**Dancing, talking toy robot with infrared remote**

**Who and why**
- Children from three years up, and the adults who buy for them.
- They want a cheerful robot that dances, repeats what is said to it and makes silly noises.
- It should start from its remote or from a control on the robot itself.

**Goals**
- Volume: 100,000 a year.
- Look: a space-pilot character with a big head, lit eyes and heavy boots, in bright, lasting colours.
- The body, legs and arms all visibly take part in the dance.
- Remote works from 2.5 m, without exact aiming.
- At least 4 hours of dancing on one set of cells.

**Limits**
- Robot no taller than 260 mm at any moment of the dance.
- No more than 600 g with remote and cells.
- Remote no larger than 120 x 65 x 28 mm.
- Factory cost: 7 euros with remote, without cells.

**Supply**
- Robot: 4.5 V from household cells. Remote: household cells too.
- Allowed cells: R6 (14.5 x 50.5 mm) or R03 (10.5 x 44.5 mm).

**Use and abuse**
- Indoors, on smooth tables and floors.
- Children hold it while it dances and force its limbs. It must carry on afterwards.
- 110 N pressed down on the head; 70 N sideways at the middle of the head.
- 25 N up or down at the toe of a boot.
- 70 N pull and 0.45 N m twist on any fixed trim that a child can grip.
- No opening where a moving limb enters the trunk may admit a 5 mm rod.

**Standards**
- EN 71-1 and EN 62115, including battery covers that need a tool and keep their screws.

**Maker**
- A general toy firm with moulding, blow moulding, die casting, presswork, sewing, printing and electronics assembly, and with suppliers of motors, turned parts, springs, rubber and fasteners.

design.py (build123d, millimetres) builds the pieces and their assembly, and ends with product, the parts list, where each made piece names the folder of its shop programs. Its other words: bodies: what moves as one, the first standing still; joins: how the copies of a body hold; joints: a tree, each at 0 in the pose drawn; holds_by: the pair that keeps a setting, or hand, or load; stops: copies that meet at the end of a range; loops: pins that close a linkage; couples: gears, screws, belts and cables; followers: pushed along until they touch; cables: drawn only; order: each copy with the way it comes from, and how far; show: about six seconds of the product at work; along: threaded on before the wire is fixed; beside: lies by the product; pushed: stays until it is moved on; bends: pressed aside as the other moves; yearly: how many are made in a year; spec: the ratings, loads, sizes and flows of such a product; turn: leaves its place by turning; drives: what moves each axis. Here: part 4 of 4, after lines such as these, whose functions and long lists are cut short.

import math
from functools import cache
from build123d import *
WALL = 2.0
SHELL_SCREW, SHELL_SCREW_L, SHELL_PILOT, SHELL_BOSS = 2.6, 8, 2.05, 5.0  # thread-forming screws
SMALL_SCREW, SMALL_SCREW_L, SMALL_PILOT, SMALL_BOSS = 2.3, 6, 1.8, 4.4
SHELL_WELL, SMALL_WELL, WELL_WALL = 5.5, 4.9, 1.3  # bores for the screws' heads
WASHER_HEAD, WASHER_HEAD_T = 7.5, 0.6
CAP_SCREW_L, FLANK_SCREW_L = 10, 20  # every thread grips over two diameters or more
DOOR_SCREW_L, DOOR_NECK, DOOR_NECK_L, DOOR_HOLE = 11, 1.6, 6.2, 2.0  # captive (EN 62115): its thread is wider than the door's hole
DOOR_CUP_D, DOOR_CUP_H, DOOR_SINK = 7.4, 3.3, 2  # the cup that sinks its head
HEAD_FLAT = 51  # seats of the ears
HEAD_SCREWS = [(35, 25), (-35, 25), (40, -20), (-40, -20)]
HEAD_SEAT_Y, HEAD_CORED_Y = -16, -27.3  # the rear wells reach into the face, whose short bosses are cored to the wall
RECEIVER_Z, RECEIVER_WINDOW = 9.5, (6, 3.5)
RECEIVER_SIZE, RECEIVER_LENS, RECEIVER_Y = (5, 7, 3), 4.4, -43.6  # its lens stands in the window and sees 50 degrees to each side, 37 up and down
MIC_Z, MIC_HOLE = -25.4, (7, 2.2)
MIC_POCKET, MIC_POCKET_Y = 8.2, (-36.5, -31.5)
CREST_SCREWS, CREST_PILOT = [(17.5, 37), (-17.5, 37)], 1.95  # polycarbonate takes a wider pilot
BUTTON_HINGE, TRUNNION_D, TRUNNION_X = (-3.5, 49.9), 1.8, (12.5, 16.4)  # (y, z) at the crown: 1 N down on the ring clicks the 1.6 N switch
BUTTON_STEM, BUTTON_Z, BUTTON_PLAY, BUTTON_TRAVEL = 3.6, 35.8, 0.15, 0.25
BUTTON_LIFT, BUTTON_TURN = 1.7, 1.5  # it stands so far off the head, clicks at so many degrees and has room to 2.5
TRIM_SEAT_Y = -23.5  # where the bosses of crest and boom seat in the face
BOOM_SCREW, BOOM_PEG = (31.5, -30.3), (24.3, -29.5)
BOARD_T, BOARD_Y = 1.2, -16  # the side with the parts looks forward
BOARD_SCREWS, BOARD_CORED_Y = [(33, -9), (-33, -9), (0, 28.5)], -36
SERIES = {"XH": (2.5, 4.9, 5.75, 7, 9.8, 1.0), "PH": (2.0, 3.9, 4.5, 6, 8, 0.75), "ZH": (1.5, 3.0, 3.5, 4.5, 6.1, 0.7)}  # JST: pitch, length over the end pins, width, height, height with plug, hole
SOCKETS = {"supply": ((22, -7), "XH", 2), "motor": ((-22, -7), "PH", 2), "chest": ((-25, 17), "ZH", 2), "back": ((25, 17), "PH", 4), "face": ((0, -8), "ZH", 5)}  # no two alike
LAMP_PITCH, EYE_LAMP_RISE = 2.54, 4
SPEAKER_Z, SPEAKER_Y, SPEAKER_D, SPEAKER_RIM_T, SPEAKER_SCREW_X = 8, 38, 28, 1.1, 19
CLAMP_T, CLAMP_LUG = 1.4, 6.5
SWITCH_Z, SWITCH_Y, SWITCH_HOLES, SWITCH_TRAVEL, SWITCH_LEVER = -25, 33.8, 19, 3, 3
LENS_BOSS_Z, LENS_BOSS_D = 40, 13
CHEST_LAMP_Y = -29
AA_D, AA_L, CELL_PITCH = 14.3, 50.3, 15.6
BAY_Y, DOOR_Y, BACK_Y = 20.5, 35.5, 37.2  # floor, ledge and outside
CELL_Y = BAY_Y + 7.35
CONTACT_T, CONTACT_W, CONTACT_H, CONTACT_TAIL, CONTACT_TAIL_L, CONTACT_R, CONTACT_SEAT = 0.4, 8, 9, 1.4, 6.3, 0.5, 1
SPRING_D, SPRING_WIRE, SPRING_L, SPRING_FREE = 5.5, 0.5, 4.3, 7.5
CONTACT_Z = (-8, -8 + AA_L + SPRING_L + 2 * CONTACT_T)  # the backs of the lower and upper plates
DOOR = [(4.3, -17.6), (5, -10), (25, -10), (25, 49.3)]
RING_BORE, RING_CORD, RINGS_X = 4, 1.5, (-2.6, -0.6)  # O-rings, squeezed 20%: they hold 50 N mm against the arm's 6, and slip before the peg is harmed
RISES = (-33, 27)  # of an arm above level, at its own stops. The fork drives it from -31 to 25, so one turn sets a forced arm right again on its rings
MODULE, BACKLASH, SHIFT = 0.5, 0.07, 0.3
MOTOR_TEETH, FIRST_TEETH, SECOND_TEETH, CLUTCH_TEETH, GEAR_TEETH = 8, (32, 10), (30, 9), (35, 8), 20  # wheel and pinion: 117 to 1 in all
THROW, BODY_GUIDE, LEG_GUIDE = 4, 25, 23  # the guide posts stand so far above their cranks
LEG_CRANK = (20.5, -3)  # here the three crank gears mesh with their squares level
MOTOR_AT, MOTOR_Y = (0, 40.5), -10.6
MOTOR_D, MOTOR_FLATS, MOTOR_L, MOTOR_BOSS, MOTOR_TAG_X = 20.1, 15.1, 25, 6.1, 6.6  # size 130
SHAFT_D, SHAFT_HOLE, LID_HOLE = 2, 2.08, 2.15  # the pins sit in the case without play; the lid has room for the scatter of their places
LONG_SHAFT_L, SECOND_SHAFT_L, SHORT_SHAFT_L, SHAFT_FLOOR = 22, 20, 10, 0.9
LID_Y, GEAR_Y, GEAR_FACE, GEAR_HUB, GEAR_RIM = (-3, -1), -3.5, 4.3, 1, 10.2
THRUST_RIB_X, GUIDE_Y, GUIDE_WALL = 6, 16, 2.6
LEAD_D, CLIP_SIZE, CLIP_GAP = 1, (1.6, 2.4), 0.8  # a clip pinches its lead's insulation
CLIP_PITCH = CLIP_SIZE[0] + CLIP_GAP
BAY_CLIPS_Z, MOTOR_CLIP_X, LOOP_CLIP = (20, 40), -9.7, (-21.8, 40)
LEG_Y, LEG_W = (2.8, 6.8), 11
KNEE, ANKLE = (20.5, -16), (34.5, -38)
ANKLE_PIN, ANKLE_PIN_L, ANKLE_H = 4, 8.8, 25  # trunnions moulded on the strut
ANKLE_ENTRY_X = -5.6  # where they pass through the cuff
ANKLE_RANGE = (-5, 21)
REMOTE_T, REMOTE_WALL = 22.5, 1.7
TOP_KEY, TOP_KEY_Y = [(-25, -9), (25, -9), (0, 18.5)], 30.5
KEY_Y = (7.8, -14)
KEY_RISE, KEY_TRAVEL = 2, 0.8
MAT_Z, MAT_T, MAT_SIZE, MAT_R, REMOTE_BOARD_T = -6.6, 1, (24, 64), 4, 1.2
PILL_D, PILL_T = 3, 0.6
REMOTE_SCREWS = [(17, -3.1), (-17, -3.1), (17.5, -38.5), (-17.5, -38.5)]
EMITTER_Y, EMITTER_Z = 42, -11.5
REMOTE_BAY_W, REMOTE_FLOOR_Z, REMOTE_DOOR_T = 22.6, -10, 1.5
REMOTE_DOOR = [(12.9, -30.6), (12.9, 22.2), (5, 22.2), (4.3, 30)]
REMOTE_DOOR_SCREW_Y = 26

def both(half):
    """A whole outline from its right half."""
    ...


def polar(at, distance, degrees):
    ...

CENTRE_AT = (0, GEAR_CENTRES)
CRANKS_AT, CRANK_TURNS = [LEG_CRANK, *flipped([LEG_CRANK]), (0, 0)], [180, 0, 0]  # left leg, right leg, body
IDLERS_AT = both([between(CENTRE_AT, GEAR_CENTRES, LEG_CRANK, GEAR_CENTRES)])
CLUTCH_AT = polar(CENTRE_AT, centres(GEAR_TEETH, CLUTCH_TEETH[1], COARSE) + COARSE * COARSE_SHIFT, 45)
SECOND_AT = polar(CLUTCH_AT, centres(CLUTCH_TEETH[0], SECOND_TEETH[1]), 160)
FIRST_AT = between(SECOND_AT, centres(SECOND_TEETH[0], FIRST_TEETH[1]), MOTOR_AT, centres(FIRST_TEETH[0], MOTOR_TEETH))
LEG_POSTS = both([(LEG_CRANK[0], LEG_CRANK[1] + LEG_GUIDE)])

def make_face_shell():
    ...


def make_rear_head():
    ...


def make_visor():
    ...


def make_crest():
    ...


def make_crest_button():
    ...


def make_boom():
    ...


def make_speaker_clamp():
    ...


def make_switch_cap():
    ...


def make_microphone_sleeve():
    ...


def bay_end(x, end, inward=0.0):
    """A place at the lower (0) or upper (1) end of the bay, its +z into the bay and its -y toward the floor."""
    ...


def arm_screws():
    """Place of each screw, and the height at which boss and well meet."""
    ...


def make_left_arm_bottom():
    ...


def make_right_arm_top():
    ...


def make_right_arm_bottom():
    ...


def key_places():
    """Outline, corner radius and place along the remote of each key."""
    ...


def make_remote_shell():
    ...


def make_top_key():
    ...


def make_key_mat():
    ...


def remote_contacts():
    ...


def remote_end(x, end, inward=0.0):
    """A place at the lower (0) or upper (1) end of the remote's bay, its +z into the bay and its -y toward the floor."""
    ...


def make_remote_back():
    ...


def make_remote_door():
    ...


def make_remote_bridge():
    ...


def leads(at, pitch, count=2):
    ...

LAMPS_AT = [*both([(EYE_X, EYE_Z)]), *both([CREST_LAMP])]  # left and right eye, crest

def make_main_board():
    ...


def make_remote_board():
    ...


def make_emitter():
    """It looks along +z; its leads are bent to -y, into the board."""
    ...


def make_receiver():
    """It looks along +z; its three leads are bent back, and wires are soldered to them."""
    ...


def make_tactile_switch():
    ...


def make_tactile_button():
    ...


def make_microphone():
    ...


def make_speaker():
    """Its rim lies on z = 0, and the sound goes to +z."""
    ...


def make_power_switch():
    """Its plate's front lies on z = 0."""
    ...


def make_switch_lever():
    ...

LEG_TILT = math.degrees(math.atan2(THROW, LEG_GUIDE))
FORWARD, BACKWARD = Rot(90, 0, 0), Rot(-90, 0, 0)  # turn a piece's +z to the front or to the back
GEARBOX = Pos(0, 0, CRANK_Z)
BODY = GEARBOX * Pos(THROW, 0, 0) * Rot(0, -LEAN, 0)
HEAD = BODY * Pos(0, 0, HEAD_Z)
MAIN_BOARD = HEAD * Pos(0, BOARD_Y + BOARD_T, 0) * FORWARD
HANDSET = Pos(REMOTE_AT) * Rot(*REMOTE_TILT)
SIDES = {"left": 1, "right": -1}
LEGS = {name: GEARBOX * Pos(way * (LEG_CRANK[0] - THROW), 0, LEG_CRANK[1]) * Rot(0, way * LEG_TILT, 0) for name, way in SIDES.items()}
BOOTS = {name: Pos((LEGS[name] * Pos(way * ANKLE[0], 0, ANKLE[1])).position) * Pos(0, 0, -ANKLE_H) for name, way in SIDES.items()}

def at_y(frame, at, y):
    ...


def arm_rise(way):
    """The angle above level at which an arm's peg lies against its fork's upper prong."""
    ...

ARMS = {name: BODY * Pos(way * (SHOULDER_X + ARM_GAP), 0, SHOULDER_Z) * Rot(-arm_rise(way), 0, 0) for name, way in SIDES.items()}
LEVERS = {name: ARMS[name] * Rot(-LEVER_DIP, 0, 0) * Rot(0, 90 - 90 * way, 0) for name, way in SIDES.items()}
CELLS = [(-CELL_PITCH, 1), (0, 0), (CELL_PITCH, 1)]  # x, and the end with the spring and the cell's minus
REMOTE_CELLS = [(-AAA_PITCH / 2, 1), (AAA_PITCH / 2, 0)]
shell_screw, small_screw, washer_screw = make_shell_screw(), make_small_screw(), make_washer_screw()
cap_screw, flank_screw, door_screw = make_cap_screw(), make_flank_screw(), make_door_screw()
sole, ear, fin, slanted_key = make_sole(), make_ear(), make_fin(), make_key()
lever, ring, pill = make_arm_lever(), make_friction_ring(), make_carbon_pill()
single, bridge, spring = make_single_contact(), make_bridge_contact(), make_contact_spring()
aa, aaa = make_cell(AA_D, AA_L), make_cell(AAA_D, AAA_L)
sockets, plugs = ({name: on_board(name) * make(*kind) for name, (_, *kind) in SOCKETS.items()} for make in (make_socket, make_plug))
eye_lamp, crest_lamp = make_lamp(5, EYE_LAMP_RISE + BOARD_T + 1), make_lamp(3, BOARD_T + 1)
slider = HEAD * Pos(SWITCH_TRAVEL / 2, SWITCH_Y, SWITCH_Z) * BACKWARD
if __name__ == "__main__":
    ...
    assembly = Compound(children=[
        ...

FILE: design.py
        ARMS["left"] * make_left_arm_bottom(),  # Left arm bottom-1
        ARMS["right"] * make_right_arm_top(),  # Right arm top-1
        ARMS["right"] * make_right_arm_bottom(),  # Right arm bottom-1
        *[frame * lever for frame in LEVERS.values()],  # Arm lever
        *[frame * Pos(x, 0, 0) * Rot(0, 90, 0) * ring for frame in LEVERS.values() for x in RINGS_X],  # Friction ring
        *[ARMS[name] * Pos(way * x, y, z - 1.4) * Rot(180, 0, 0) * small_screw for name, way in SIDES.items() for (x, y), z in arm_screws()],  # Arm screw
        HEAD * make_face_shell(),  # Face shell-1
        HEAD * make_rear_head(),  # Rear head-1
        *[at_y(HEAD, at, HEAD_SEAT_Y + WALL) * BACKWARD * shell_screw for at in HEAD_SCREWS],  # Head screw
        HEAD * make_visor(),  # Visor-1
        HEAD * make_crest(),  # Crest-1
        HEAD * make_crest_button(),  # Crest button-1
        HEAD * make_boom(),  # Boom-1
        *[at_y(HEAD, at, TRIM_SEAT_Y + WELL_WALL) * BACKWARD * small_screw for at in (*CREST_SCREWS, BOOM_SCREW)],  # Trim screw
        *[HEAD * Rot(0, 0, turn) * Pos(HEAD_FLAT + 0.05, 0, 0) * ear for turn in (0, 180)],  # Ear
        MAIN_BOARD * make_main_board(),  # Main board-1
        *[at_y(HEAD, at, BOARD_Y + BOARD_T) * BACKWARD * shell_screw for at in BOARD_SCREWS],  # Board screw
        MAIN_BOARD * Pos(*LAMPS_AT[0], BOARD_T + EYE_LAMP_RISE) * eye_lamp,  # Red lamp-1
        MAIN_BOARD * Pos(*LAMPS_AT[1], BOARD_T + EYE_LAMP_RISE) * eye_lamp,  # Green lamp-1
        *[MAIN_BOARD * Pos(*at, BOARD_T) * crest_lamp for at in LAMPS_AT[2:]],  # Crest lamp
        at_y(HEAD, (0, RECEIVER_Z), RECEIVER_Y + RECEIVER_SIZE[2]) * FORWARD * make_receiver(),  # Receiver-1
        MAIN_BOARD * Pos(0, BUTTON_Z, BOARD_T) * make_tactile_switch(),  # Tactile switch-1
        MAIN_BOARD * Pos(0, BUTTON_Z, BOARD_T) * make_tactile_button(),  # Tactile button-1
        sockets["supply"],  # Supply socket-1
        sockets["motor"],  # Motor socket-1
        sockets["chest"],  # Chest socket-1
        sockets["back"],  # Back socket-1
        sockets["face"],  # Face socket-1
        plugs["supply"],  # Supply plug-1
        plugs["motor"],  # Motor plug-1
        plugs["chest"],  # Chest plug-1
        plugs["back"],  # Back plug-1
        plugs["face"],  # Face plug-1
        at_y(HEAD, (0, MIC_Z), MIC_POCKET_Y[0] + 4) * FORWARD * make_microphone_sleeve(),  # Microphone sleeve-1
        at_y(HEAD, (0, MIC_Z), MIC_POCKET_Y[0] + 4) * FORWARD * make_microphone(),  # Microphone-1
        at_y(HEAD, (0, SPEAKER_Z), SPEAKER_Y) * BACKWARD * make_speaker(),  # Speaker-1
        at_y(HEAD, (0, SPEAKER_Z), SPEAKER_Y - SPEAKER_RIM_T) * FORWARD * make_speaker_clamp(),  # Speaker clamp-1
        *[at_y(HEAD, at, SPEAKER_Y - SPEAKER_RIM_T - CLAMP_T) * FORWARD * small_screw for at in both([(SPEAKER_SCREW_X, SPEAKER_Z)])],  # Speaker screw
        at_y(HEAD, (0, SWITCH_Z), SWITCH_Y) * BACKWARD * make_power_switch(),  # Power switch-1
        slider * make_switch_lever(),  # Switch lever-1
        slider * Pos(0, 0, 0.25) * make_switch_cap(),  # Switch cap-1
        *[at_y(HEAD, at, SWITCH_Y - 0.6) * FORWARD * small_screw for at in both([(SWITCH_HOLES / 2, SWITCH_Z)])],  # Switch screw
        HANDSET * make_remote_shell(),  # Remote shell-1
        HANDSET * make_remote_back(),  # Remote back-1
        HANDSET * make_remote_door(),  # Remote door-1
        HANDSET * Pos(0, TOP_KEY_Y) * make_top_key(),  # Top key-1
        *[HANDSET * Pos(0, y) * slanted_key for y in KEY_Y],  # Key
        HANDSET * Pos(0, 0, MAT_Z) * make_key_mat(),  # Key mat-1
        *[HANDSET * Pos(0, y, MAT_Z + KEY_TRAVEL) * pill for _, _, y in key_places()],  # Carbon pill
        HANDSET * Pos(0, 0, MAT_Z - REMOTE_BOARD_T) * make_remote_board(),  # Remote board-1
        HANDSET * Pos(0, EMITTER_Y, EMITTER_Z) * BACKWARD * make_emitter(),  # Emitter-1
        *[HANDSET * remote_end(x, end) * single for x, _, end in remote_contacts()[:2]],  # Single contact
        HANDSET * remote_end(0, 0) * make_remote_bridge(),  # Remote bridge-1
        *[HANDSET * remote_end(x, end, CONTACT_T) * spring for x, end in REMOTE_CELLS],  # Contact spring
        *[HANDSET * remote_end(x, end, CONTACT_T + SPRING_L) * aaa for x, end in REMOTE_CELLS],  # AAA cell
        *[HANDSET * Pos(*at, 3.1 - REMOTE_T) * Rot(180, 0, 0) * small_screw for at in REMOTE_SCREWS],  # Remote screw
        HANDSET * Pos(0, REMOTE_DOOR_SCREW_Y, DOOR_SINK - REMOTE_T) * Rot(180, 0, 0) * door_screw,  # Door screw-2
    ])


# ---------------------------------------------------------------- the product
X, Y, Z = [1, 0, 0], [0, 1, 0], [0, 0, 1]
FRONT, BACK = [0, -1, 0], Y
RED, WHITE, GREY, IVORY = "#d5182d plastic", "#f4f2f3 plastic", "#666a68 plastic", "#e9e4d4 plastic"


def place(frame, x=0.0, y=0.0, z=0.0):
    return [round(v, 3) for v in (frame * Pos(x, y, z)).position]


def heading(frame, way):
    return [round(v, 5) for v in Vector(*(frame * Pos(*way)).position) - frame.position]


def copies(name, *numbers):
    return [f"{name}-{n}" for n in numbers]


def made(material, finish, *names, **words):
    return {name: {"folder": name.lower().replace(" ", "_"), "material": material, "finish": finish, **words} for name in names}


def bought(what, *names, **words):
    return {name: {"bought": what, **words} for name in names}


def on_gearbox(name, body, at):
    return {"name": name, "type": "hinge", "on": "gearbox", "moves": body, "at": place(GEARBOX, at[0], GEAR_Y, at[1]), "axis": Y}


def ankle(side):
    """A free hinge."""
    return {"at": place(BOOTS[side], 0, sum(LEG_Y) / 2, ANKLE_H), "axis": FRONT, "range": list(ANKLE_RANGE), "holds_by": "load", "lifted": True}


def guide_post(n):
    x, z = LEG_POSTS[n]
    return place(GEARBOX, x, sum(LEG_Y) / 2, z)


def geared(follows, drive, teeth_driven, teeth_driving, wheel, pinion):
    return {"follows": follows, "drive": drive, "ratio": -teeth_driving / teeth_driven, "between": [wheel, pinion]}


def put(way, travel, *names):
    return {"put": list(names), "from": way, "travel": travel}


def group(name, first, *steps):
    return {"group": name, "steps": [{"put": first}, *steps]}


FRAMES = {"gearbox": ("gearbox", GEARBOX), "torso": ("body", BODY), "head": ("body", HEAD)}


def wire(colour, *runs):
    """A lead through runs of points, each run in its own frame."""
    stations = [(FRAMES[frame][0], Vector(place(FRAMES[frame][1], *point))) for frame, *points in runs for point in points]
    points = [point for _, point in stations]
    ways = [(b - a).normalized() for a, b in zip(points, points[1:])]
    tangents = [(a + b).normalized() for a, b in zip(ways[:1] + ways, ways + ways[-1:])]
    return {"d": LEAD_D, "finish": f"{colour} plastic", "through": [[body, list(point), list(tangent)] for (body, point), tangent in zip(stations, tangents)]}


def into_plug(name, pin):
    at, series, poles = SOCKETS[name]
    pitch, *_, high, _ = SERIES[series]
    x, z = leads(at, pitch, poles)[-pin]
    return [(x, BOARD_Y + BOARD_T + high + 4, z), (x, BOARD_Y + BOARD_T + high, z)]


def motor_lead(colour, pin):
    """From its tag through the clip on the motor's cap, round a hanging loop to the clip on the bay, and up through the neck."""
    inner = pin == 2
    z, x, by = MOTOR_AT[1] + CLIP_PITCH * inner, LOOP_CLIP[0] + CLIP_PITCH * inner, 1.5 * inner
    tag = [(MOTOR_TAG_X, TAG_Y, MOTOR_AT[1] + 1), (3, TAG_Y, z), (-5, TAG_Y, z)] if inner else [(-MOTOR_TAG_X, TAG_Y, z)]
    loop = [(-12.8 - by, 32), (-11.5 - by, 23), (-13.2 - by, 14.5 + by), (-19, 11.5 + by), (-25 + by, 15 + by), (-26.3 + by, 24), (x - 1, 33)]
    return wire(colour, ("gearbox", *tag, (MOTOR_CLIP_X + 1.2, TAG_Y, z), (MOTOR_CLIP_X - 1.2, TAG_Y, z), (MOTOR_CLIP_X - 4.3 - by, TAG_Y, MOTOR_AT[1] - 2.5 + by)),
                ("torso", *((a, TAIL_Y, b) for a, b in (*loop, (x, LOOP_CLIP[1] - 2), (x, LOOP_CLIP[1] + 2))), (x + 0.5, 16.8, 50), (-16.5 + by / 2, 11 + by, 55.4), (-9 + by, 5.5, 56.6), (-8 + by, 3.5, 63)),
                ("head", (-8 + by, 3.5, -36), (-19, 5.5 + by, -17), (-21 - by, 2.5 + by, -8.5), *into_plug("motor", pin)))


TAIL_Y = CELL_Y - CONTACT_H / 2 - CONTACT_TAIL_L + 0.3
SWITCH_TAG_Y, TAG_Y = SWITCH_Y - 9, MOTOR_Y + MOTOR_L + 2.6
SLIDE_SWITCH = f"panel slide switch SPDT, 13 x 7, holes {SWITCH_HOLES} apart, {SWITCH_TRAVEL} mm travel, 2 A 6 V"
AMPERES = {"XH": 3, "PH": 2, "ZH": 1}
SOCKET_COPIES, PLUG_COPIES = ([f"{name.title()} {part}-1" for name in SOCKETS] for part in ("socket", "plug"))
TORSO_FIXINGS = [*copies("Torso screw", 1, 2, 3), *copies("Flank screw", 1, 2)]
PINS = [*copies("Long shaft", 1, 2), "Second shaft-1", "First shaft-1", *copies("Idler shaft", 1, 2)]
CRANK_BODIES = ["left crank", "right crank", "body crank"]
KEYS = {"top key": "Top key-1", "middle key": "Key-1", "lower key": "Key-2"}
REMOTE_UP, REMOTE_DOWN = heading(HANDSET, Z), heading(HANDSET, [0, 0, -1])


def level_soles(turn):
    """The angles that the floor gives the two free ankles at this turn of the cranks: both soles lie on it."""
    swings, ankles = [], []
    for way in SIDES.values():
        x, z = polar((way * LEG_CRANK[0], LEG_CRANK[1]), -way * THROW, -turn)
        tilt = math.degrees(math.atan2(way * LEG_CRANK[0] - x, LEG_CRANK[1] + LEG_GUIDE - z))
        swings.append(LEG_TILT - way * tilt)
        ankles.append((Pos(x, 0, z) * Rot(0, tilt, 0) * Pos(way * ANKLE[0], 0, ANKLE[1])).position)
    span = ankles[0] - ankles[1]
    roll = math.degrees(math.atan2(span.Z, span.X))
    return {"left ankle": round(swings[0] - roll, 2), "right ankle": round(swings[1] + roll, 2)}


def swung_in(name, frame, hinge, angle, slip, out):
    """A door that opens about its hooked end, slips off the hooks and comes away."""
    turned = frame * Rot(angle, 0, 0)
    return {"put": [name], "turn": {"at": place(frame, *hinge), "axis": heading(frame, X), "angle": angle}, "path": [heading(turned, slip), heading(frame, out)]}


product = {
    "name": "Dancing, talking toy robot with infrared remote",
    "yearly": 100000,
    "pieces": {
        **made("ABS", WHITE, "Face shell", "Rear head", "Left arm top", "Left arm bottom", "Right arm top", "Right arm bottom", "Switch cap"),
        **made("ABS", RED, "Front torso", "Rear torso", "Battery door", "Ear", "Boom", "Fin", "Remote shell", "Remote back", "Remote door", "Top key", "Key"),
        **made("ABS", GREY, "Left boot", "Right boot", "Sole"),
        **made("PA6-GF30", "#454847 plastic", "Left leg", "Right leg"),
        **made("ABS", IVORY, "Gear case", "Gear lid", "Motor cap", "Speaker clamp"),
        **made("PC", "#10c0e0 clear plastic", "Visor"),
        **made("PC", "#2f9ade translucent plastic", "Crest", "Crest button", "Chest lens"),
        **made("acetal (POM)", "white plastic", "First gear", "Second gear", "Clutch pinion", "Clutch wheel", "Clutch cap", "Crank", "Arm lever"),
        **made("zinc ZP5 (Zamak 5)", "zinc steel", "Idler gear", "Crank gear"),
        **made("silicone", "grey rubber", "Key mat", "Microphone sleeve"),
        **made("steel DC01", "nickel", "Single contact", "Bridge contact", "Remote bridge"),
        **made("spring steel", "nickel", "Contact spring", "Clutch spring"),
        **made("cold-heading steel C10C", "zinc steel", "Crank shaft"),
        **made("FR4", "green", "Main board", "Remote board"),
        **bought(f"TAPPING {SHELL_SCREW}x{SHELL_SCREW_L}", "Case screw", "Sole screw", "Torso screw", "Head screw", "Board screw"),
        **bought(f"TAPPING {SHELL_SCREW}x{CAP_SCREW_L}", "Cap screw"), **bought(f"TAPPING {SHELL_SCREW}x{FLANK_SCREW_L}", "Flank screw"),
        **bought(f"TAPPING {SMALL_SCREW}x{SMALL_SCREW_L}", "Lens screw", "Arm screw", "Trim screw", "Speaker screw", "Switch screw", "Remote screw"),
        **bought(f"captive pan head tapping screw {SMALL_SCREW} x {DOOR_SCREW_L}, necked to {DOOR_NECK}", "Door screw", finish="zinc steel", material="steel", grams=0.42,
                 threads=[{"male": True, "d": SMALL_SCREW, "pitch": -1, "from": [0, 0, -DOOR_NECK_L], "to": [0, 0, -DOOR_SCREW_L]}]),
        **bought(f"ORING {RING_BORE}x{RING_CORD}", "Friction ring"),
        **bought(f"conductive carbon silicone pill {PILL_D} x {PILL_T}", "Carbon pill", finish="black rubber", material="silicone", grams=0.005),
        **bought(f"washer head tapping screw {SMALL_SCREW} x {SMALL_SCREW_L}, washer {WASHER_HEAD}", "Leg screw", finish="zinc steel", material="steel", grams=0.45,
                 threads=[{"male": True, "d": SMALL_SCREW, "pitch": -1, "from": [0, 0, 0], "to": [0, 0, -SMALL_SCREW_L]}]),
        **bought(f"ISO2338 {SHAFT_D}x{LONG_SHAFT_L}", "Long shaft"), **bought(f"ISO2338 {SHAFT_D}x{SECOND_SHAFT_L}", "Second shaft"), **bought(f"ISO2338 {SHAFT_D}x{SHORT_SHAFT_L}", "First shaft", "Idler shaft"),
        **bought("CELL AA", "AA cell"), **bought("CELL AAA", "AAA cell"),
        **bought("small brushed DC motor 130, 6 V, 12500 rpm", "Motor", finish="zinc steel", material="steel", grams=16.6),
        **bought("small brushed DC motor 130, 6 V, 12500 rpm", "Motor shaft", finish="steel", material="steel", grams=0.27),
        **bought(f"motor pinion, {MOTOR_TEETH} teeth, module {MODULE}, profile shift +{SHIFT}, 5.2 over the tips, bore {SHAFT_D}", "Pinion", finish="white plastic", material="acetal (POM)", grams=0.07),
        **bought("round toy loudspeaker 28 mm, 8 ohm, 0.5 W", "Speaker", finish="black plastic", material="steel", grams=5.5),
        **bought("electret microphone 6 mm, -42 dB", "Microphone", finish="black plastic", material="aluminium", grams=0.2),
        **bought("tactile switch 6 x 6 x 5, surface mount, 1.6 N", "Tactile switch", finish="black plastic", material="PA6", grams=0.2),
        **bought("tactile switch 6 x 6 x 5, surface mount, 1.6 N", "Tactile button", finish="black plastic", material="PA6", grams=0.03),
        **bought(SLIDE_SWITCH, "Power switch", finish="zinc steel", material="steel", grams=1.1),
        **bought(SLIDE_SWITCH, "Switch lever", finish="black plastic", material="acetal (POM)", grams=0.1),
        **{f"{name.title()} {part}": {"bought": f"JST {series} connector, {poles} poles, {AMPERES[series]} A", "finish": "white plastic", "material": "PA6", "grams": round(0.025 * poles * SERIES[series][0], 2)}
           for name, (_, series, poles) in SOCKETS.items() for part in ("socket", "plug")},
        **bought("LED 5 mm red, diffused, 2 V 20 mA", "Red lamp", finish="#ff3355 plastic", material="resin", grams=0.3),
        **bought("LED 5 mm green, diffused, 3 V 20 mA", "Green lamp", finish="#10f040 plastic", material="resin", grams=0.3),
        **bought("LED 3 mm colour changing, 3 V 20 mA", "Crest lamp", finish="#d070f0 clear plastic", material="resin", grams=0.12),
        **bought("LED 3 mm blue, 3 V 20 mA", "Chest lamp", finish="#50c0ff clear plastic", material="resin", grams=0.12),
        **bought("infrared LED 5 mm, 940 nm, 100 mA", "Emitter", finish="clear", material="resin", grams=0.3),
        **bought("infrared receiver module TSOP38238, 38 kHz, 3.3 V, 3 leads", "Receiver", finish="black plastic", material="resin", grams=0.3),
    },
    "bodies": {
        **{f"{side} boot": [f"{side.title()} boot-1", f"Sole-{n}", *copies("Sole screw", 2 * n - 1, 2 * n)] for n, side in enumerate(SIDES, 1)},
        "gearbox": ["Gear case-1", "Gear lid-1", "Motor cap-1", "Motor-1", *PINS, *copies("Case screw", 1, 2), *copies("Cap screw", 1, 2), *copies("Leg screw", 3, 4)],
        "rotor": ["Motor shaft-1", "Pinion-1"],
        "first gear": ["First gear-1"],
        "second gear": ["Second gear-1"],
        "clutch": ["Clutch pinion-1", "Clutch wheel-1", "Clutch spring-1", "Clutch cap-1"],
        "centre gear": ["Idler gear-3"],
        "left idler": ["Idler gear-1"],
        "right idler": ["Idler gear-2"],
        **{name: [f"Crank gear-{n}", f"Crank shaft-{n}", f"Crank-{n}", *copies("Leg screw", n)[:3 - n]] for n, name in enumerate(CRANK_BODIES, 1)},
        **{f"{side} leg": [f"{side.title()} leg-1"] for side in SIDES},
        "body": ["Front torso-1", "Rear torso-1", *TORSO_FIXINGS, "Chest lens-1", *copies("Lens screw", 1, 2), "Chest lamp-1", *copies("Fin", 1, 2),
                 *copies("Single contact", 1, 2), *copies("Bridge contact", 1, 2), *copies("Contact spring", 1, 2, 3), *copies("AA cell", 1, 2, 3), "Battery door-1", "Door screw-1",
                 "Face shell-1", "Rear head-1", *copies("Head screw", 1, 2, 3, 4), "Visor-1", "Crest-1", "Boom-1", *copies("Trim screw", 1, 2, 3), *copies("Ear", 1, 2),
                 "Main board-1", *copies("Board screw", 1, 2, 3), "Red lamp-1", "Green lamp-1", *copies("Crest lamp", 1, 2), "Receiver-1", "Tactile switch-1",
                 *SOCKET_COPIES, *PLUG_COPIES, "Microphone sleeve-1", "Microphone-1",
                 "Speaker-1", "Speaker clamp-1", *copies("Speaker screw", 1, 2), "Power switch-1", *copies("Switch screw", 1, 2)],
        **{f"{side} arm": [f"{side.title()} arm top-1", f"{side.title()} arm bottom-1", f"Arm lever-{n}", *copies("Friction ring", 2 * n - 1, 2 * n), *copies("Arm screw", 2 * n - 1, 2 * n)]
           for n, side in enumerate(SIDES, 1)},
        "crest button": ["Crest button-1"],
        "tactile button": ["Tactile button-1"],
        "slider": ["Switch lever-1", "Switch cap-1"],
        **{name: [copy] for name, copy in KEYS.items()},
    },
    "joins": [
        ["Pinion-1", "Motor shaft-1", "press"], ["Clutch cap-1", "Clutch pinion-1", "weld"],  # ultrasonic: a press fit in acetal would creep under the spring
        *[[f"{name}-{n}", f"Crank shaft-{n}", "press"] for name in ("Crank gear", "Crank") for n in (1, 2, 3)],  # on the square
        *[join for n, side in enumerate(SIDES, 1) for ring in copies("Friction ring", 2 * n - 1, 2 * n) for join in ([ring, f"Arm lever-{n}", "press"], [ring, f"{side.title()} arm top-1", "clamp"])],
        *[[pill, "Key mat-1", "glue"] for pill in copies("Carbon pill", 1, 2, 3)],  # neutral-curing (alkoxy) silicone adhesive
        *[[f"{name}-{n}", "Rear torso-1", "press"] for name in ("Single contact", "Bridge contact") for n in (1, 2)],
        *[[name, "Remote back-1", "press"] for name in (*copies("Single contact", 3, 4), "Remote bridge-1")],
        *[[f"Contact spring-{n}", plate, "solder"] for n, plate in enumerate(["Single contact-1", *copies("Bridge contact", 1, 2), "Single contact-3", "Remote bridge-1"], 1)],
        ["Door screw-1", "Battery door-1", "linked"], ["Door screw-2", "Remote door-1", "linked"],  # each threads through its door once, then stays captive by its neck
        ["Chest lamp-1", "Chest lens-1", "glue"], ["Receiver-1", "Face shell-1", "glue"], ["Visor-1", "Face shell-1", "glue"], ["Switch cap-1", "Switch lever-1", "press"],  # the cap's flange also keeps it behind the wall
        ["Microphone sleeve-1", "Face shell-1", "press"], ["Microphone-1", "Microphone sleeve-1", "press"],
        *[[name, "Main board-1", "solder"] for name in ("Red lamp-1", "Green lamp-1", *copies("Crest lamp", 1, 2), "Tactile switch-1", *SOCKET_COPIES)],
        *[[name, "Remote board-1", "solder"] for name in ("Emitter-1", *copies("Single contact", 3, 4))],
    ],

    "joints": [
        {"name": "left ankle", "type": "hinge", "on": "left boot", "moves": "left leg", **ankle("left")},
        {"name": "left guide", "type": "turn-slide", "on": "left leg", "moves": "gearbox", "at": guide_post(0), "axis": heading(LEGS["left"], Z), "about": Y,
         "range": {"slide": [round(LEG_GUIDE + end - math.hypot(LEG_GUIDE, THROW), 2) for end in (-THROW, THROW)],
                   "turn": [round(LEG_TILT + math.degrees(math.asin(end / LEG_GUIDE)), 2) for end in (-THROW, THROW)]}},
        on_gearbox("dance", "centre gear", CENTRE_AT), on_gearbox("clutch", "clutch", CLUTCH_AT), on_gearbox("second gear", "second gear", SECOND_AT),
        on_gearbox("first gear", "first gear", FIRST_AT), on_gearbox("rotor", "rotor", MOTOR_AT),
        *[on_gearbox(f"{side} idler", f"{side} idler", at) for side, at in zip(SIDES, IDLERS_AT)],
        *[on_gearbox(name, name, at) for name, at in zip(CRANK_BODIES, CRANKS_AT)],
        {"name": "waist", "type": "hinge", "on": "body crank", "moves": "body", "at": place(BODY, y=sum(LEG_Y) / 2), "axis": Y},
        {"name": "right hip", "type": "hinge", "on": "right crank", "moves": "right leg", "at": place(LEGS["right"], y=sum(LEG_Y) / 2), "axis": Y},
        {"name": "right ankle", "type": "hinge", "on": "right leg", "moves": "right boot", **ankle("right")},
        *[{"name": f"{side} shoulder", "type": "hinge", "on": "body", "moves": f"{side} arm", "at": place(ARMS[side]), "axis": heading(BODY, [-1, 0, 0]),
           "range": [round(rise - arm_rise(way), 1) for rise in RISES]} for side, way in SIDES.items()],
        {"name": "crest button", "type": "hinge", "on": "body", "moves": "crest button", "at": place(HEAD, 0, *BUTTON_HINGE), "axis": heading(HEAD, X), "range": [0, BUTTON_TURN], "holds_by": "hand"},
        {"name": "tactile button", "type": "slide", "on": "body", "moves": "tactile button", "at": place(HEAD, 0, BOARD_Y - 3, BUTTON_Z), "axis": Y, "range": [0, BUTTON_TRAVEL]},
        {"name": "power", "type": "slide", "on": "body", "moves": "slider", "at": place(HEAD, 0, SWITCH_Y, SWITCH_Z), "axis": heading(HEAD, [-1, 0, 0]), "range": [0, SWITCH_TRAVEL],
         "holds_by": ["Switch lever-1", "Power switch-1"]},
        *[{"name": name, "type": "slide", "on": "left boot", "moves": name, "at": place(HANDSET, y=y), "axis": REMOTE_DOWN, "range": [0, KEY_TRAVEL]} for name, (_, _, y) in zip(KEYS, key_places())],
    ],
    "stops": [
        *[{"joint": f"{side} ankle", "at": end, "between": [f"{side.title()} boot-1", f"{side.title()} leg-1"]} for side in SIDES for end in ANKLE_RANGE],
        *[{"joint": f"{side} shoulder", "at": round(rise - arm_rise(way), 1), "between": [f"{side.title()} arm {half}-1", "Rear torso-1"]}
          for side, way in SIDES.items() for rise, half in zip(RISES, ("bottom", "top"))],
        {"joint": "crest button", "at": 0, "between": ["Crest button-1", "Crest-1"]},
        {"joint": "tactile button", "at": BUTTON_TRAVEL, "between": ["Tactile button-1", "Tactile switch-1"]},
        *[{"joint": "power", "at": end, "between": ["Switch lever-1", "Power switch-1"]} for end in (0, SWITCH_TRAVEL)],
        *[{"joint": name, "at": 0, "between": [copy, "Remote shell-1"]} for name, copy in KEYS.items()],
    ],
    "loops": [
        {"type": "slot", "between": ["body", "gearbox"], "at": place(GEARBOX, 0, GUIDE_Y + 1, BODY_GUIDE), "axis": Y, "along": heading(BODY, Z)},
        {"between": ["left leg", "left crank"], "at": place(LEGS["left"], y=sum(LEG_Y) / 2), "axis": Y},
        {"type": "slot", "between": ["right leg", "gearbox"], "at": guide_post(1), "axis": Y, "along": heading(LEGS["right"], Z)},
    ],
    "couples": [
        geared("clutch", "dance", CLUTCH_TEETH[1], GEAR_TEETH, "Clutch pinion-1", "Idler gear-3"),
        geared("second gear", "clutch", SECOND_TEETH[1], CLUTCH_TEETH[0], "Second gear-1", "Clutch wheel-1"),
        geared("first gear", "second gear", FIRST_TEETH[1], SECOND_TEETH[0], "First gear-1", "Second gear-1"),
        geared("rotor", "first gear", MOTOR_TEETH, FIRST_TEETH[0], "Pinion-1", "First gear-1"),
        *[geared(f"{side} idler", "dance", GEAR_TEETH, GEAR_TEETH, f"Idler gear-{n}", "Idler gear-3") for n, side in enumerate(SIDES, 1)],
        *[geared(name, drive, GEAR_TEETH, GEAR_TEETH, f"Crank gear-{n}", f"Idler gear-{n}") for n, (name, drive) in enumerate(zip(CRANK_BODIES, ("left idler", "right idler", "dance")), 1)],
    ],
    "followers": [
        *[{"joint": f"{side} shoulder", "between": [f"Arm lever-{n}", "Gear lid-1"], "pushed": True} for n, side in enumerate(SIDES, 1)],
        {"joint": "tactile button", "between": ["Tactile button-1", "Crest button-1"], "toward": -1},
    ],
    "bends": [["Key mat-1", copy] for copy in KEYS.values()],
    # On 4.5 V the motor gives 0.7 mN m at its best efficiency and 2.2 stalled; 117 to 1 at 72% makes 0.058 and 0.185 N m, and 65 turns a minute at the mean load.
    "drives": [{"joint": "dance", "by": ["Motor-1", "Motor shaft-1"], "rated": 0.058, "peak": 0.13, "speed": 390}],
    "beside": ["Remote shell-1"],  # the remote, with all that is in it
    # 4.5 V from three AA cells (socket "supply"), through a MOSFET against reversed cells, a 0.75 A resettable fuse and the slide switch (socket "back"):
    #   motor (0.2 A running, 0.48 A as the clutch rides over, 0.65 A at the start; low-side MOSFET with shunt and diode, socket "motor"),
    #   amplifier for the speaker (0.41 W and 0.32 A at most, socket "back"), the eye, crest and chest lamps (15 mA each; socket "chest").
    # 3.3 V, 0.2 A from the regulator on the main board: controller, flash, crest button, preamplifier, and through a filter each the microphone and the infrared receiver (socket "face").
    # 3 V from two AAA cells in the remote, whose contacts are soldered into its board, through a 0.2 A resettable fuse: encoder, three keys, emitter (60 mA in pulses).
    # Each harness belongs to one group and ends in its own plug. The motor's leads (fine-stranded) flex only in their loop; those of switch and speaker let the head open.
    "cables": [
        wire("red", ("torso", (CELL_PITCH, TAIL_Y, CONTACT_Z[0] + CONTACT_T), (CELL_PITCH, 13.3, -2.5), (CELL_PITCH, 13.3, 2.5),
                     *((CELL_PITCH, TAIL_Y, z) for z in (12, BAY_CLIPS_Z[0] - 3, *BAY_CLIPS_Z, BAY_CLIPS_Z[1] + 3, 47)), (13, 13, 54.5), (7, 7.5, 57), (6, 6, 63)),
             ("head", (7, 6, -37), (21, 7, -17), (23.3, 4, -8.5), *into_plug("supply", 1))),
        wire("black", ("torso", (-CELL_PITCH, TAIL_Y, CONTACT_Z[1]), (-CELL_PITCH, TAIL_Y, 50), (-11, 15, 55), (-4, 9.5, 56.6), (-2, 7, 63)),
             ("head", (0, 7, -37), (18, 7, -16), (20.7, 4, -8.5), *into_plug("supply", 2))),
        motor_lead("blue", 1), motor_lead("yellow", 2),
        *[wire(colour, ("torso", (x, CHEST_LAMP_Y + 2.6, LENS_BOSS_Z), (x, CHEST_LAMP_Y + 2.6, 43 + 2 * pin), (-8, -26, 48 + 1.5 * pin), (-20, -25, 49 + 1.5 * pin), (-25.7 + 1.2 * pin, -19, 53),
                        (-25.2 + 1.2 * pin, -10, 56), (-17, -1.8 - 1.2 * pin, 56.6), (-10, -1.8 - 1.2 * pin, 57), (-6, -1.8 - 1.2 * pin, 63)),
               ("head", (-7 + pin, -0.8 - 1.2 * pin, -35), (-14 + 1.5 * pin, 10.2 - 1.2 * pin, -12), (-25 + x, 6, 11), *into_plug("chest", 2 - pin))) for pin, (colour, x) in enumerate((("black", -LAMP_PITCH / 2), ("white", LAMP_PITCH / 2)))],
        *[wire(colour, ("head", (x, SWITCH_TAG_Y, SWITCH_Z), (x, SWITCH_TAG_Y - 4, SWITCH_Z), (12 + x, 17, -19), (22 + x, 22, -8), (22 + x, 24, 6), (25.5 + x / 2, 13, 15), *into_plug("back", pin)))
          for colour, pin, x in (("red", 1, 4), ("orange", 2, 0))],
        *[wire(colour, ("head", (way * 1.5, SPEAKER_Y - 3.8, SPEAKER_Z - 8.9), (way * 1.5, SPEAKER_Y - 9, SPEAKER_Z - 8.9), (-12 + way, 23 + way, 12), (-8 + way, 17 + way, 29 - way),
                        (12, 14 + way, 31), (23 + way, 9 + way, 21), *into_plug("back", pin)))
          for colour, pin, way in (("white", 3, 1), ("green", 4, -1))],
        *[wire(colour, ("head", (x, MIC_POCKET_Y[0] + 4.3, MIC_Z), (x, -26, MIC_Z), (2.3 + x * 0.6, -4, -22), (2.3 + x * 0.6, 2.5, -13), *into_plug("face", pin)))
          for colour, pin, x in (("red", 1, LAMP_PITCH / 2), ("black", 2, -LAMP_PITCH / 2))],
        *[wire(colour, ("head", (x, RECEIVER_Y + 6.6, RECEIVER_Z - 5), (x, -32, RECEIVER_Z - 5), (x - 1, -25, -3), (x * 0.6 - 1.5, -21, -14), (x * 0.6 - 1.5, -12, -18), (x * 0.6 - 1.5, -1, -14), *into_plug("face", pin)))
          for colour, pin, x in (("orange", 3, LAMP_PITCH), ("brown", 4, 0), ("grey", 5, -LAMP_PITCH))],
    ],
    # Gears and pins are greased. A harness is soldered to its parts before they go in; only the cells' is soldered afterwards, to the tails that stand through the bay's floor.
    "order": [
        group("clutch", ["Clutch pinion-1"], put(FRONT, 15, "Clutch wheel-1"), put(FRONT, 12, "Clutch spring-1"), put(FRONT, 6, "Clutch cap-1")),
        *[group(name, [f"Crank gear-{n}"], put(FRONT, 15, f"Crank shaft-{n}")) for n, name in enumerate(CRANK_BODIES, 1)],
        group("motor", ["Motor-1", "Motor shaft-1"], put(FRONT, 8, "Pinion-1")),
        *[group(f"{side} leg", [f"{side.title()} boot-1"],  # held from outside, the strut goes down through the notch, across and up into its seats
                {"put": [f"{side.title()} leg-1"], "path": [[0, 0, -ANKLE_PIN / 2 - 0.1], [way * ANKLE_ENTRY_X, 0, 0], [0, 0, 36]]},
                put([0, 0, -1], 30, f"Sole-{n}"), put([0, 0, -1], 14, *copies("Sole screw", 2 * n - 1, 2 * n))) for n, (side, way) in enumerate(SIDES.items(), 1)],
        # the case lies on three jig pins, which hold the crank gears in phase until the torso is shut; each crank goes on with its pin at the lid's arrow
        group("gearbox", ["Gear case-1"], put(BACK, 25, *PINS), put(BACK, 25, "First gear-1"), put(BACK, 25, "Second gear-1"), put(BACK, 25, "@clutch"),
              *(put(BACK, 15, f"@{name}") for name in CRANK_BODIES), put(BACK, 12, "Idler gear-3"), put(BACK, 12, *copies("Idler gear", 1, 2)),
              put(BACK, 20, "Gear lid-1"), put(BACK, 42, "@motor"), put(BACK, 22, "Motor cap-1"), put(BACK, 28, *copies("Case screw", 1, 2), *copies("Cap screw", 1, 2)),
              put(BACK, 25, *copies("Crank", 1, 2, 3)), *(put(BACK, 25, f"@{side} leg") for side in SIDES), put(BACK, 20, *copies("Leg screw", 1, 2, 3, 4))),
        group("chest", ["Front torso-1"], put(BACK, 55, "Chest lens-1"), put(BACK, 50, *copies("Lens screw", 1, 2), "Chest lamp-1")),
        *[step for n, side in enumerate(SIDES, 1) for step in (
            group(f"{side} lever", [f"Arm lever-{n}"], put(heading(LEVERS[side], X), 10, *copies("Friction ring", 2 * n - 1, 2 * n))),
            group(f"{side} arm", [f"{side.title()} arm top-1"], *(put(heading(ARMS[side], [0, 0, -1]), 30, name) for name in (f"@{side} lever", f"{side.title()} arm bottom-1")),
                  put(heading(ARMS[side], [0, 0, -1]), 25, *copies("Arm screw", 2 * n - 1, 2 * n))))],
        *[group(f"contact {n}", [plate], put(heading(frame, Z), 8, f"Contact spring-{n}")) for n, (plate, frame) in enumerate(
            zip(["Single contact-1", *copies("Bridge contact", 1, 2), "Single contact-3", "Remote bridge-1"], [*(BODY * bay_end(*cell) for cell in CELLS), *(HANDSET * remote_end(*cell) for cell in REMOTE_CELLS)]), 1)],
        # the rear half, which has the eye and the slot, lies open side up in a nest that also bears the arms; all else is lowered into it
        {"put": ["Rear torso-1"]}, *(put(BACK, 25, name) for name in ("@contact 1", "@contact 2", "@contact 3", "Single contact-2")),
        *(put(FRONT, 30, f"@{side} arm") for side in SIDES), put(FRONT, 30, *copies("Fin", 1, 2)),
        put(FRONT, 100, "@gearbox"), put(FRONT, 90, "@chest"), put(BACK, 50, *TORSO_FIXINGS),
        group("board", ["Main board-1"], put(FRONT, 10, "Red lamp-1", "Green lamp-1", *copies("Crest lamp", 1, 2)), put(FRONT, 10, "Tactile switch-1", "Tactile button-1"), put(BACK, 10, *SOCKET_COPIES)),
        group("microphone", ["Microphone sleeve-1"], put(BACK, 6, "Microphone-1")),
        group("face", ["Face shell-1"], put(FRONT, 35, "Visor-1"), put(FRONT, 50, "Crest button-1"), put(FRONT, 50, "Crest-1", "Boom-1"), put(BACK, 35, *copies("Trim screw", 1, 2, 3)),
              put(BACK, 45, "@microphone"), put(BACK, 52, "Receiver-1"), put(BACK, 35, "@board"), put(BACK, 28, *copies("Board screw", 1, 2, 3)), put(BACK, 25, *copies("Ear", 1, 2))),
        group("switch", ["Power switch-1", "Switch lever-1"], put(BACK, 10, "Switch cap-1")),
        group("rear head", ["Rear head-1"], put(FRONT, 60, "Speaker-1"), put(FRONT, 60, "Speaker clamp-1"), put(FRONT, 65, "@switch"),
              put(FRONT, 60, *copies("Speaker screw", 1, 2), *copies("Switch screw", 1, 2))),
        put(FRONT, 60, "@face"), put(BACK, 12, *PLUG_COPIES), put(BACK, 60, "@rear head"), put(BACK, 70, *copies("Head screw", 1, 2, 3, 4)),
        put(BACK, 22, *copies("AA cell", 1, 2, 3)),
        swung_in("Battery door-1", BODY, (0, DOOR_Y, DOOR[-1][1]), 15, (0, 0, -2.4), (0, 20, 0)),
        put(BACK, 14, "Door screw-1"),
        group("remote board", ["Remote board-1"], put(REMOTE_DOWN, 10, "Emitter-1")),
        group("mat", ["Key mat-1"], put(REMOTE_DOWN, 4, *copies("Carbon pill", 1, 2, 3))),
        group("remote back", ["Remote back-1"], *(put(REMOTE_DOWN, 22, name) for name in ("@contact 4", "@contact 5", "Single contact-4")),
              put(REMOTE_UP, 15, "@remote board"), put(REMOTE_UP, 8, "@mat")),
        group("remote", ["Remote shell-1"], put(REMOTE_DOWN, 28, *KEYS.values()), put(REMOTE_DOWN, 25, "@remote back"), put(REMOTE_DOWN, 14, *copies("Remote screw", 1, 2, 3, 4)),
              put(REMOTE_DOWN, 15, *copies("AAA cell", 1, 2)),
              swung_in("Remote door-1", HANDSET, (0, REMOTE_DOOR[0][1], REMOTE_DOOR_T - REMOTE_T), -15, (0, 2.3, 0), (0, 0, -12)),
              put(REMOTE_DOWN, 14, "Door screw-2")),
        put(X, 60, "@remote"),
    ],
    "show": [
        {"move": {"middle key": KEY_TRAVEL}, "seconds": 0.3},
        {"move": {"middle key": 0}, "light": True, "seconds": 0.3},
        *[{"move": {"dance": turn, **level_soles(turn)}, "seconds": 0.08, "steady": True} for turn in range(30, 5 * 360 + 1, 30)],
        {"move": {"crest button": BUTTON_TURN}, "seconds": 0.3},
        {"move": {"crest button": 0}, "seconds": 0.3},
    ],
    "spec": {"grams": 464, "volts": 4.5},  # the mass with cells and remote is an estimate
}
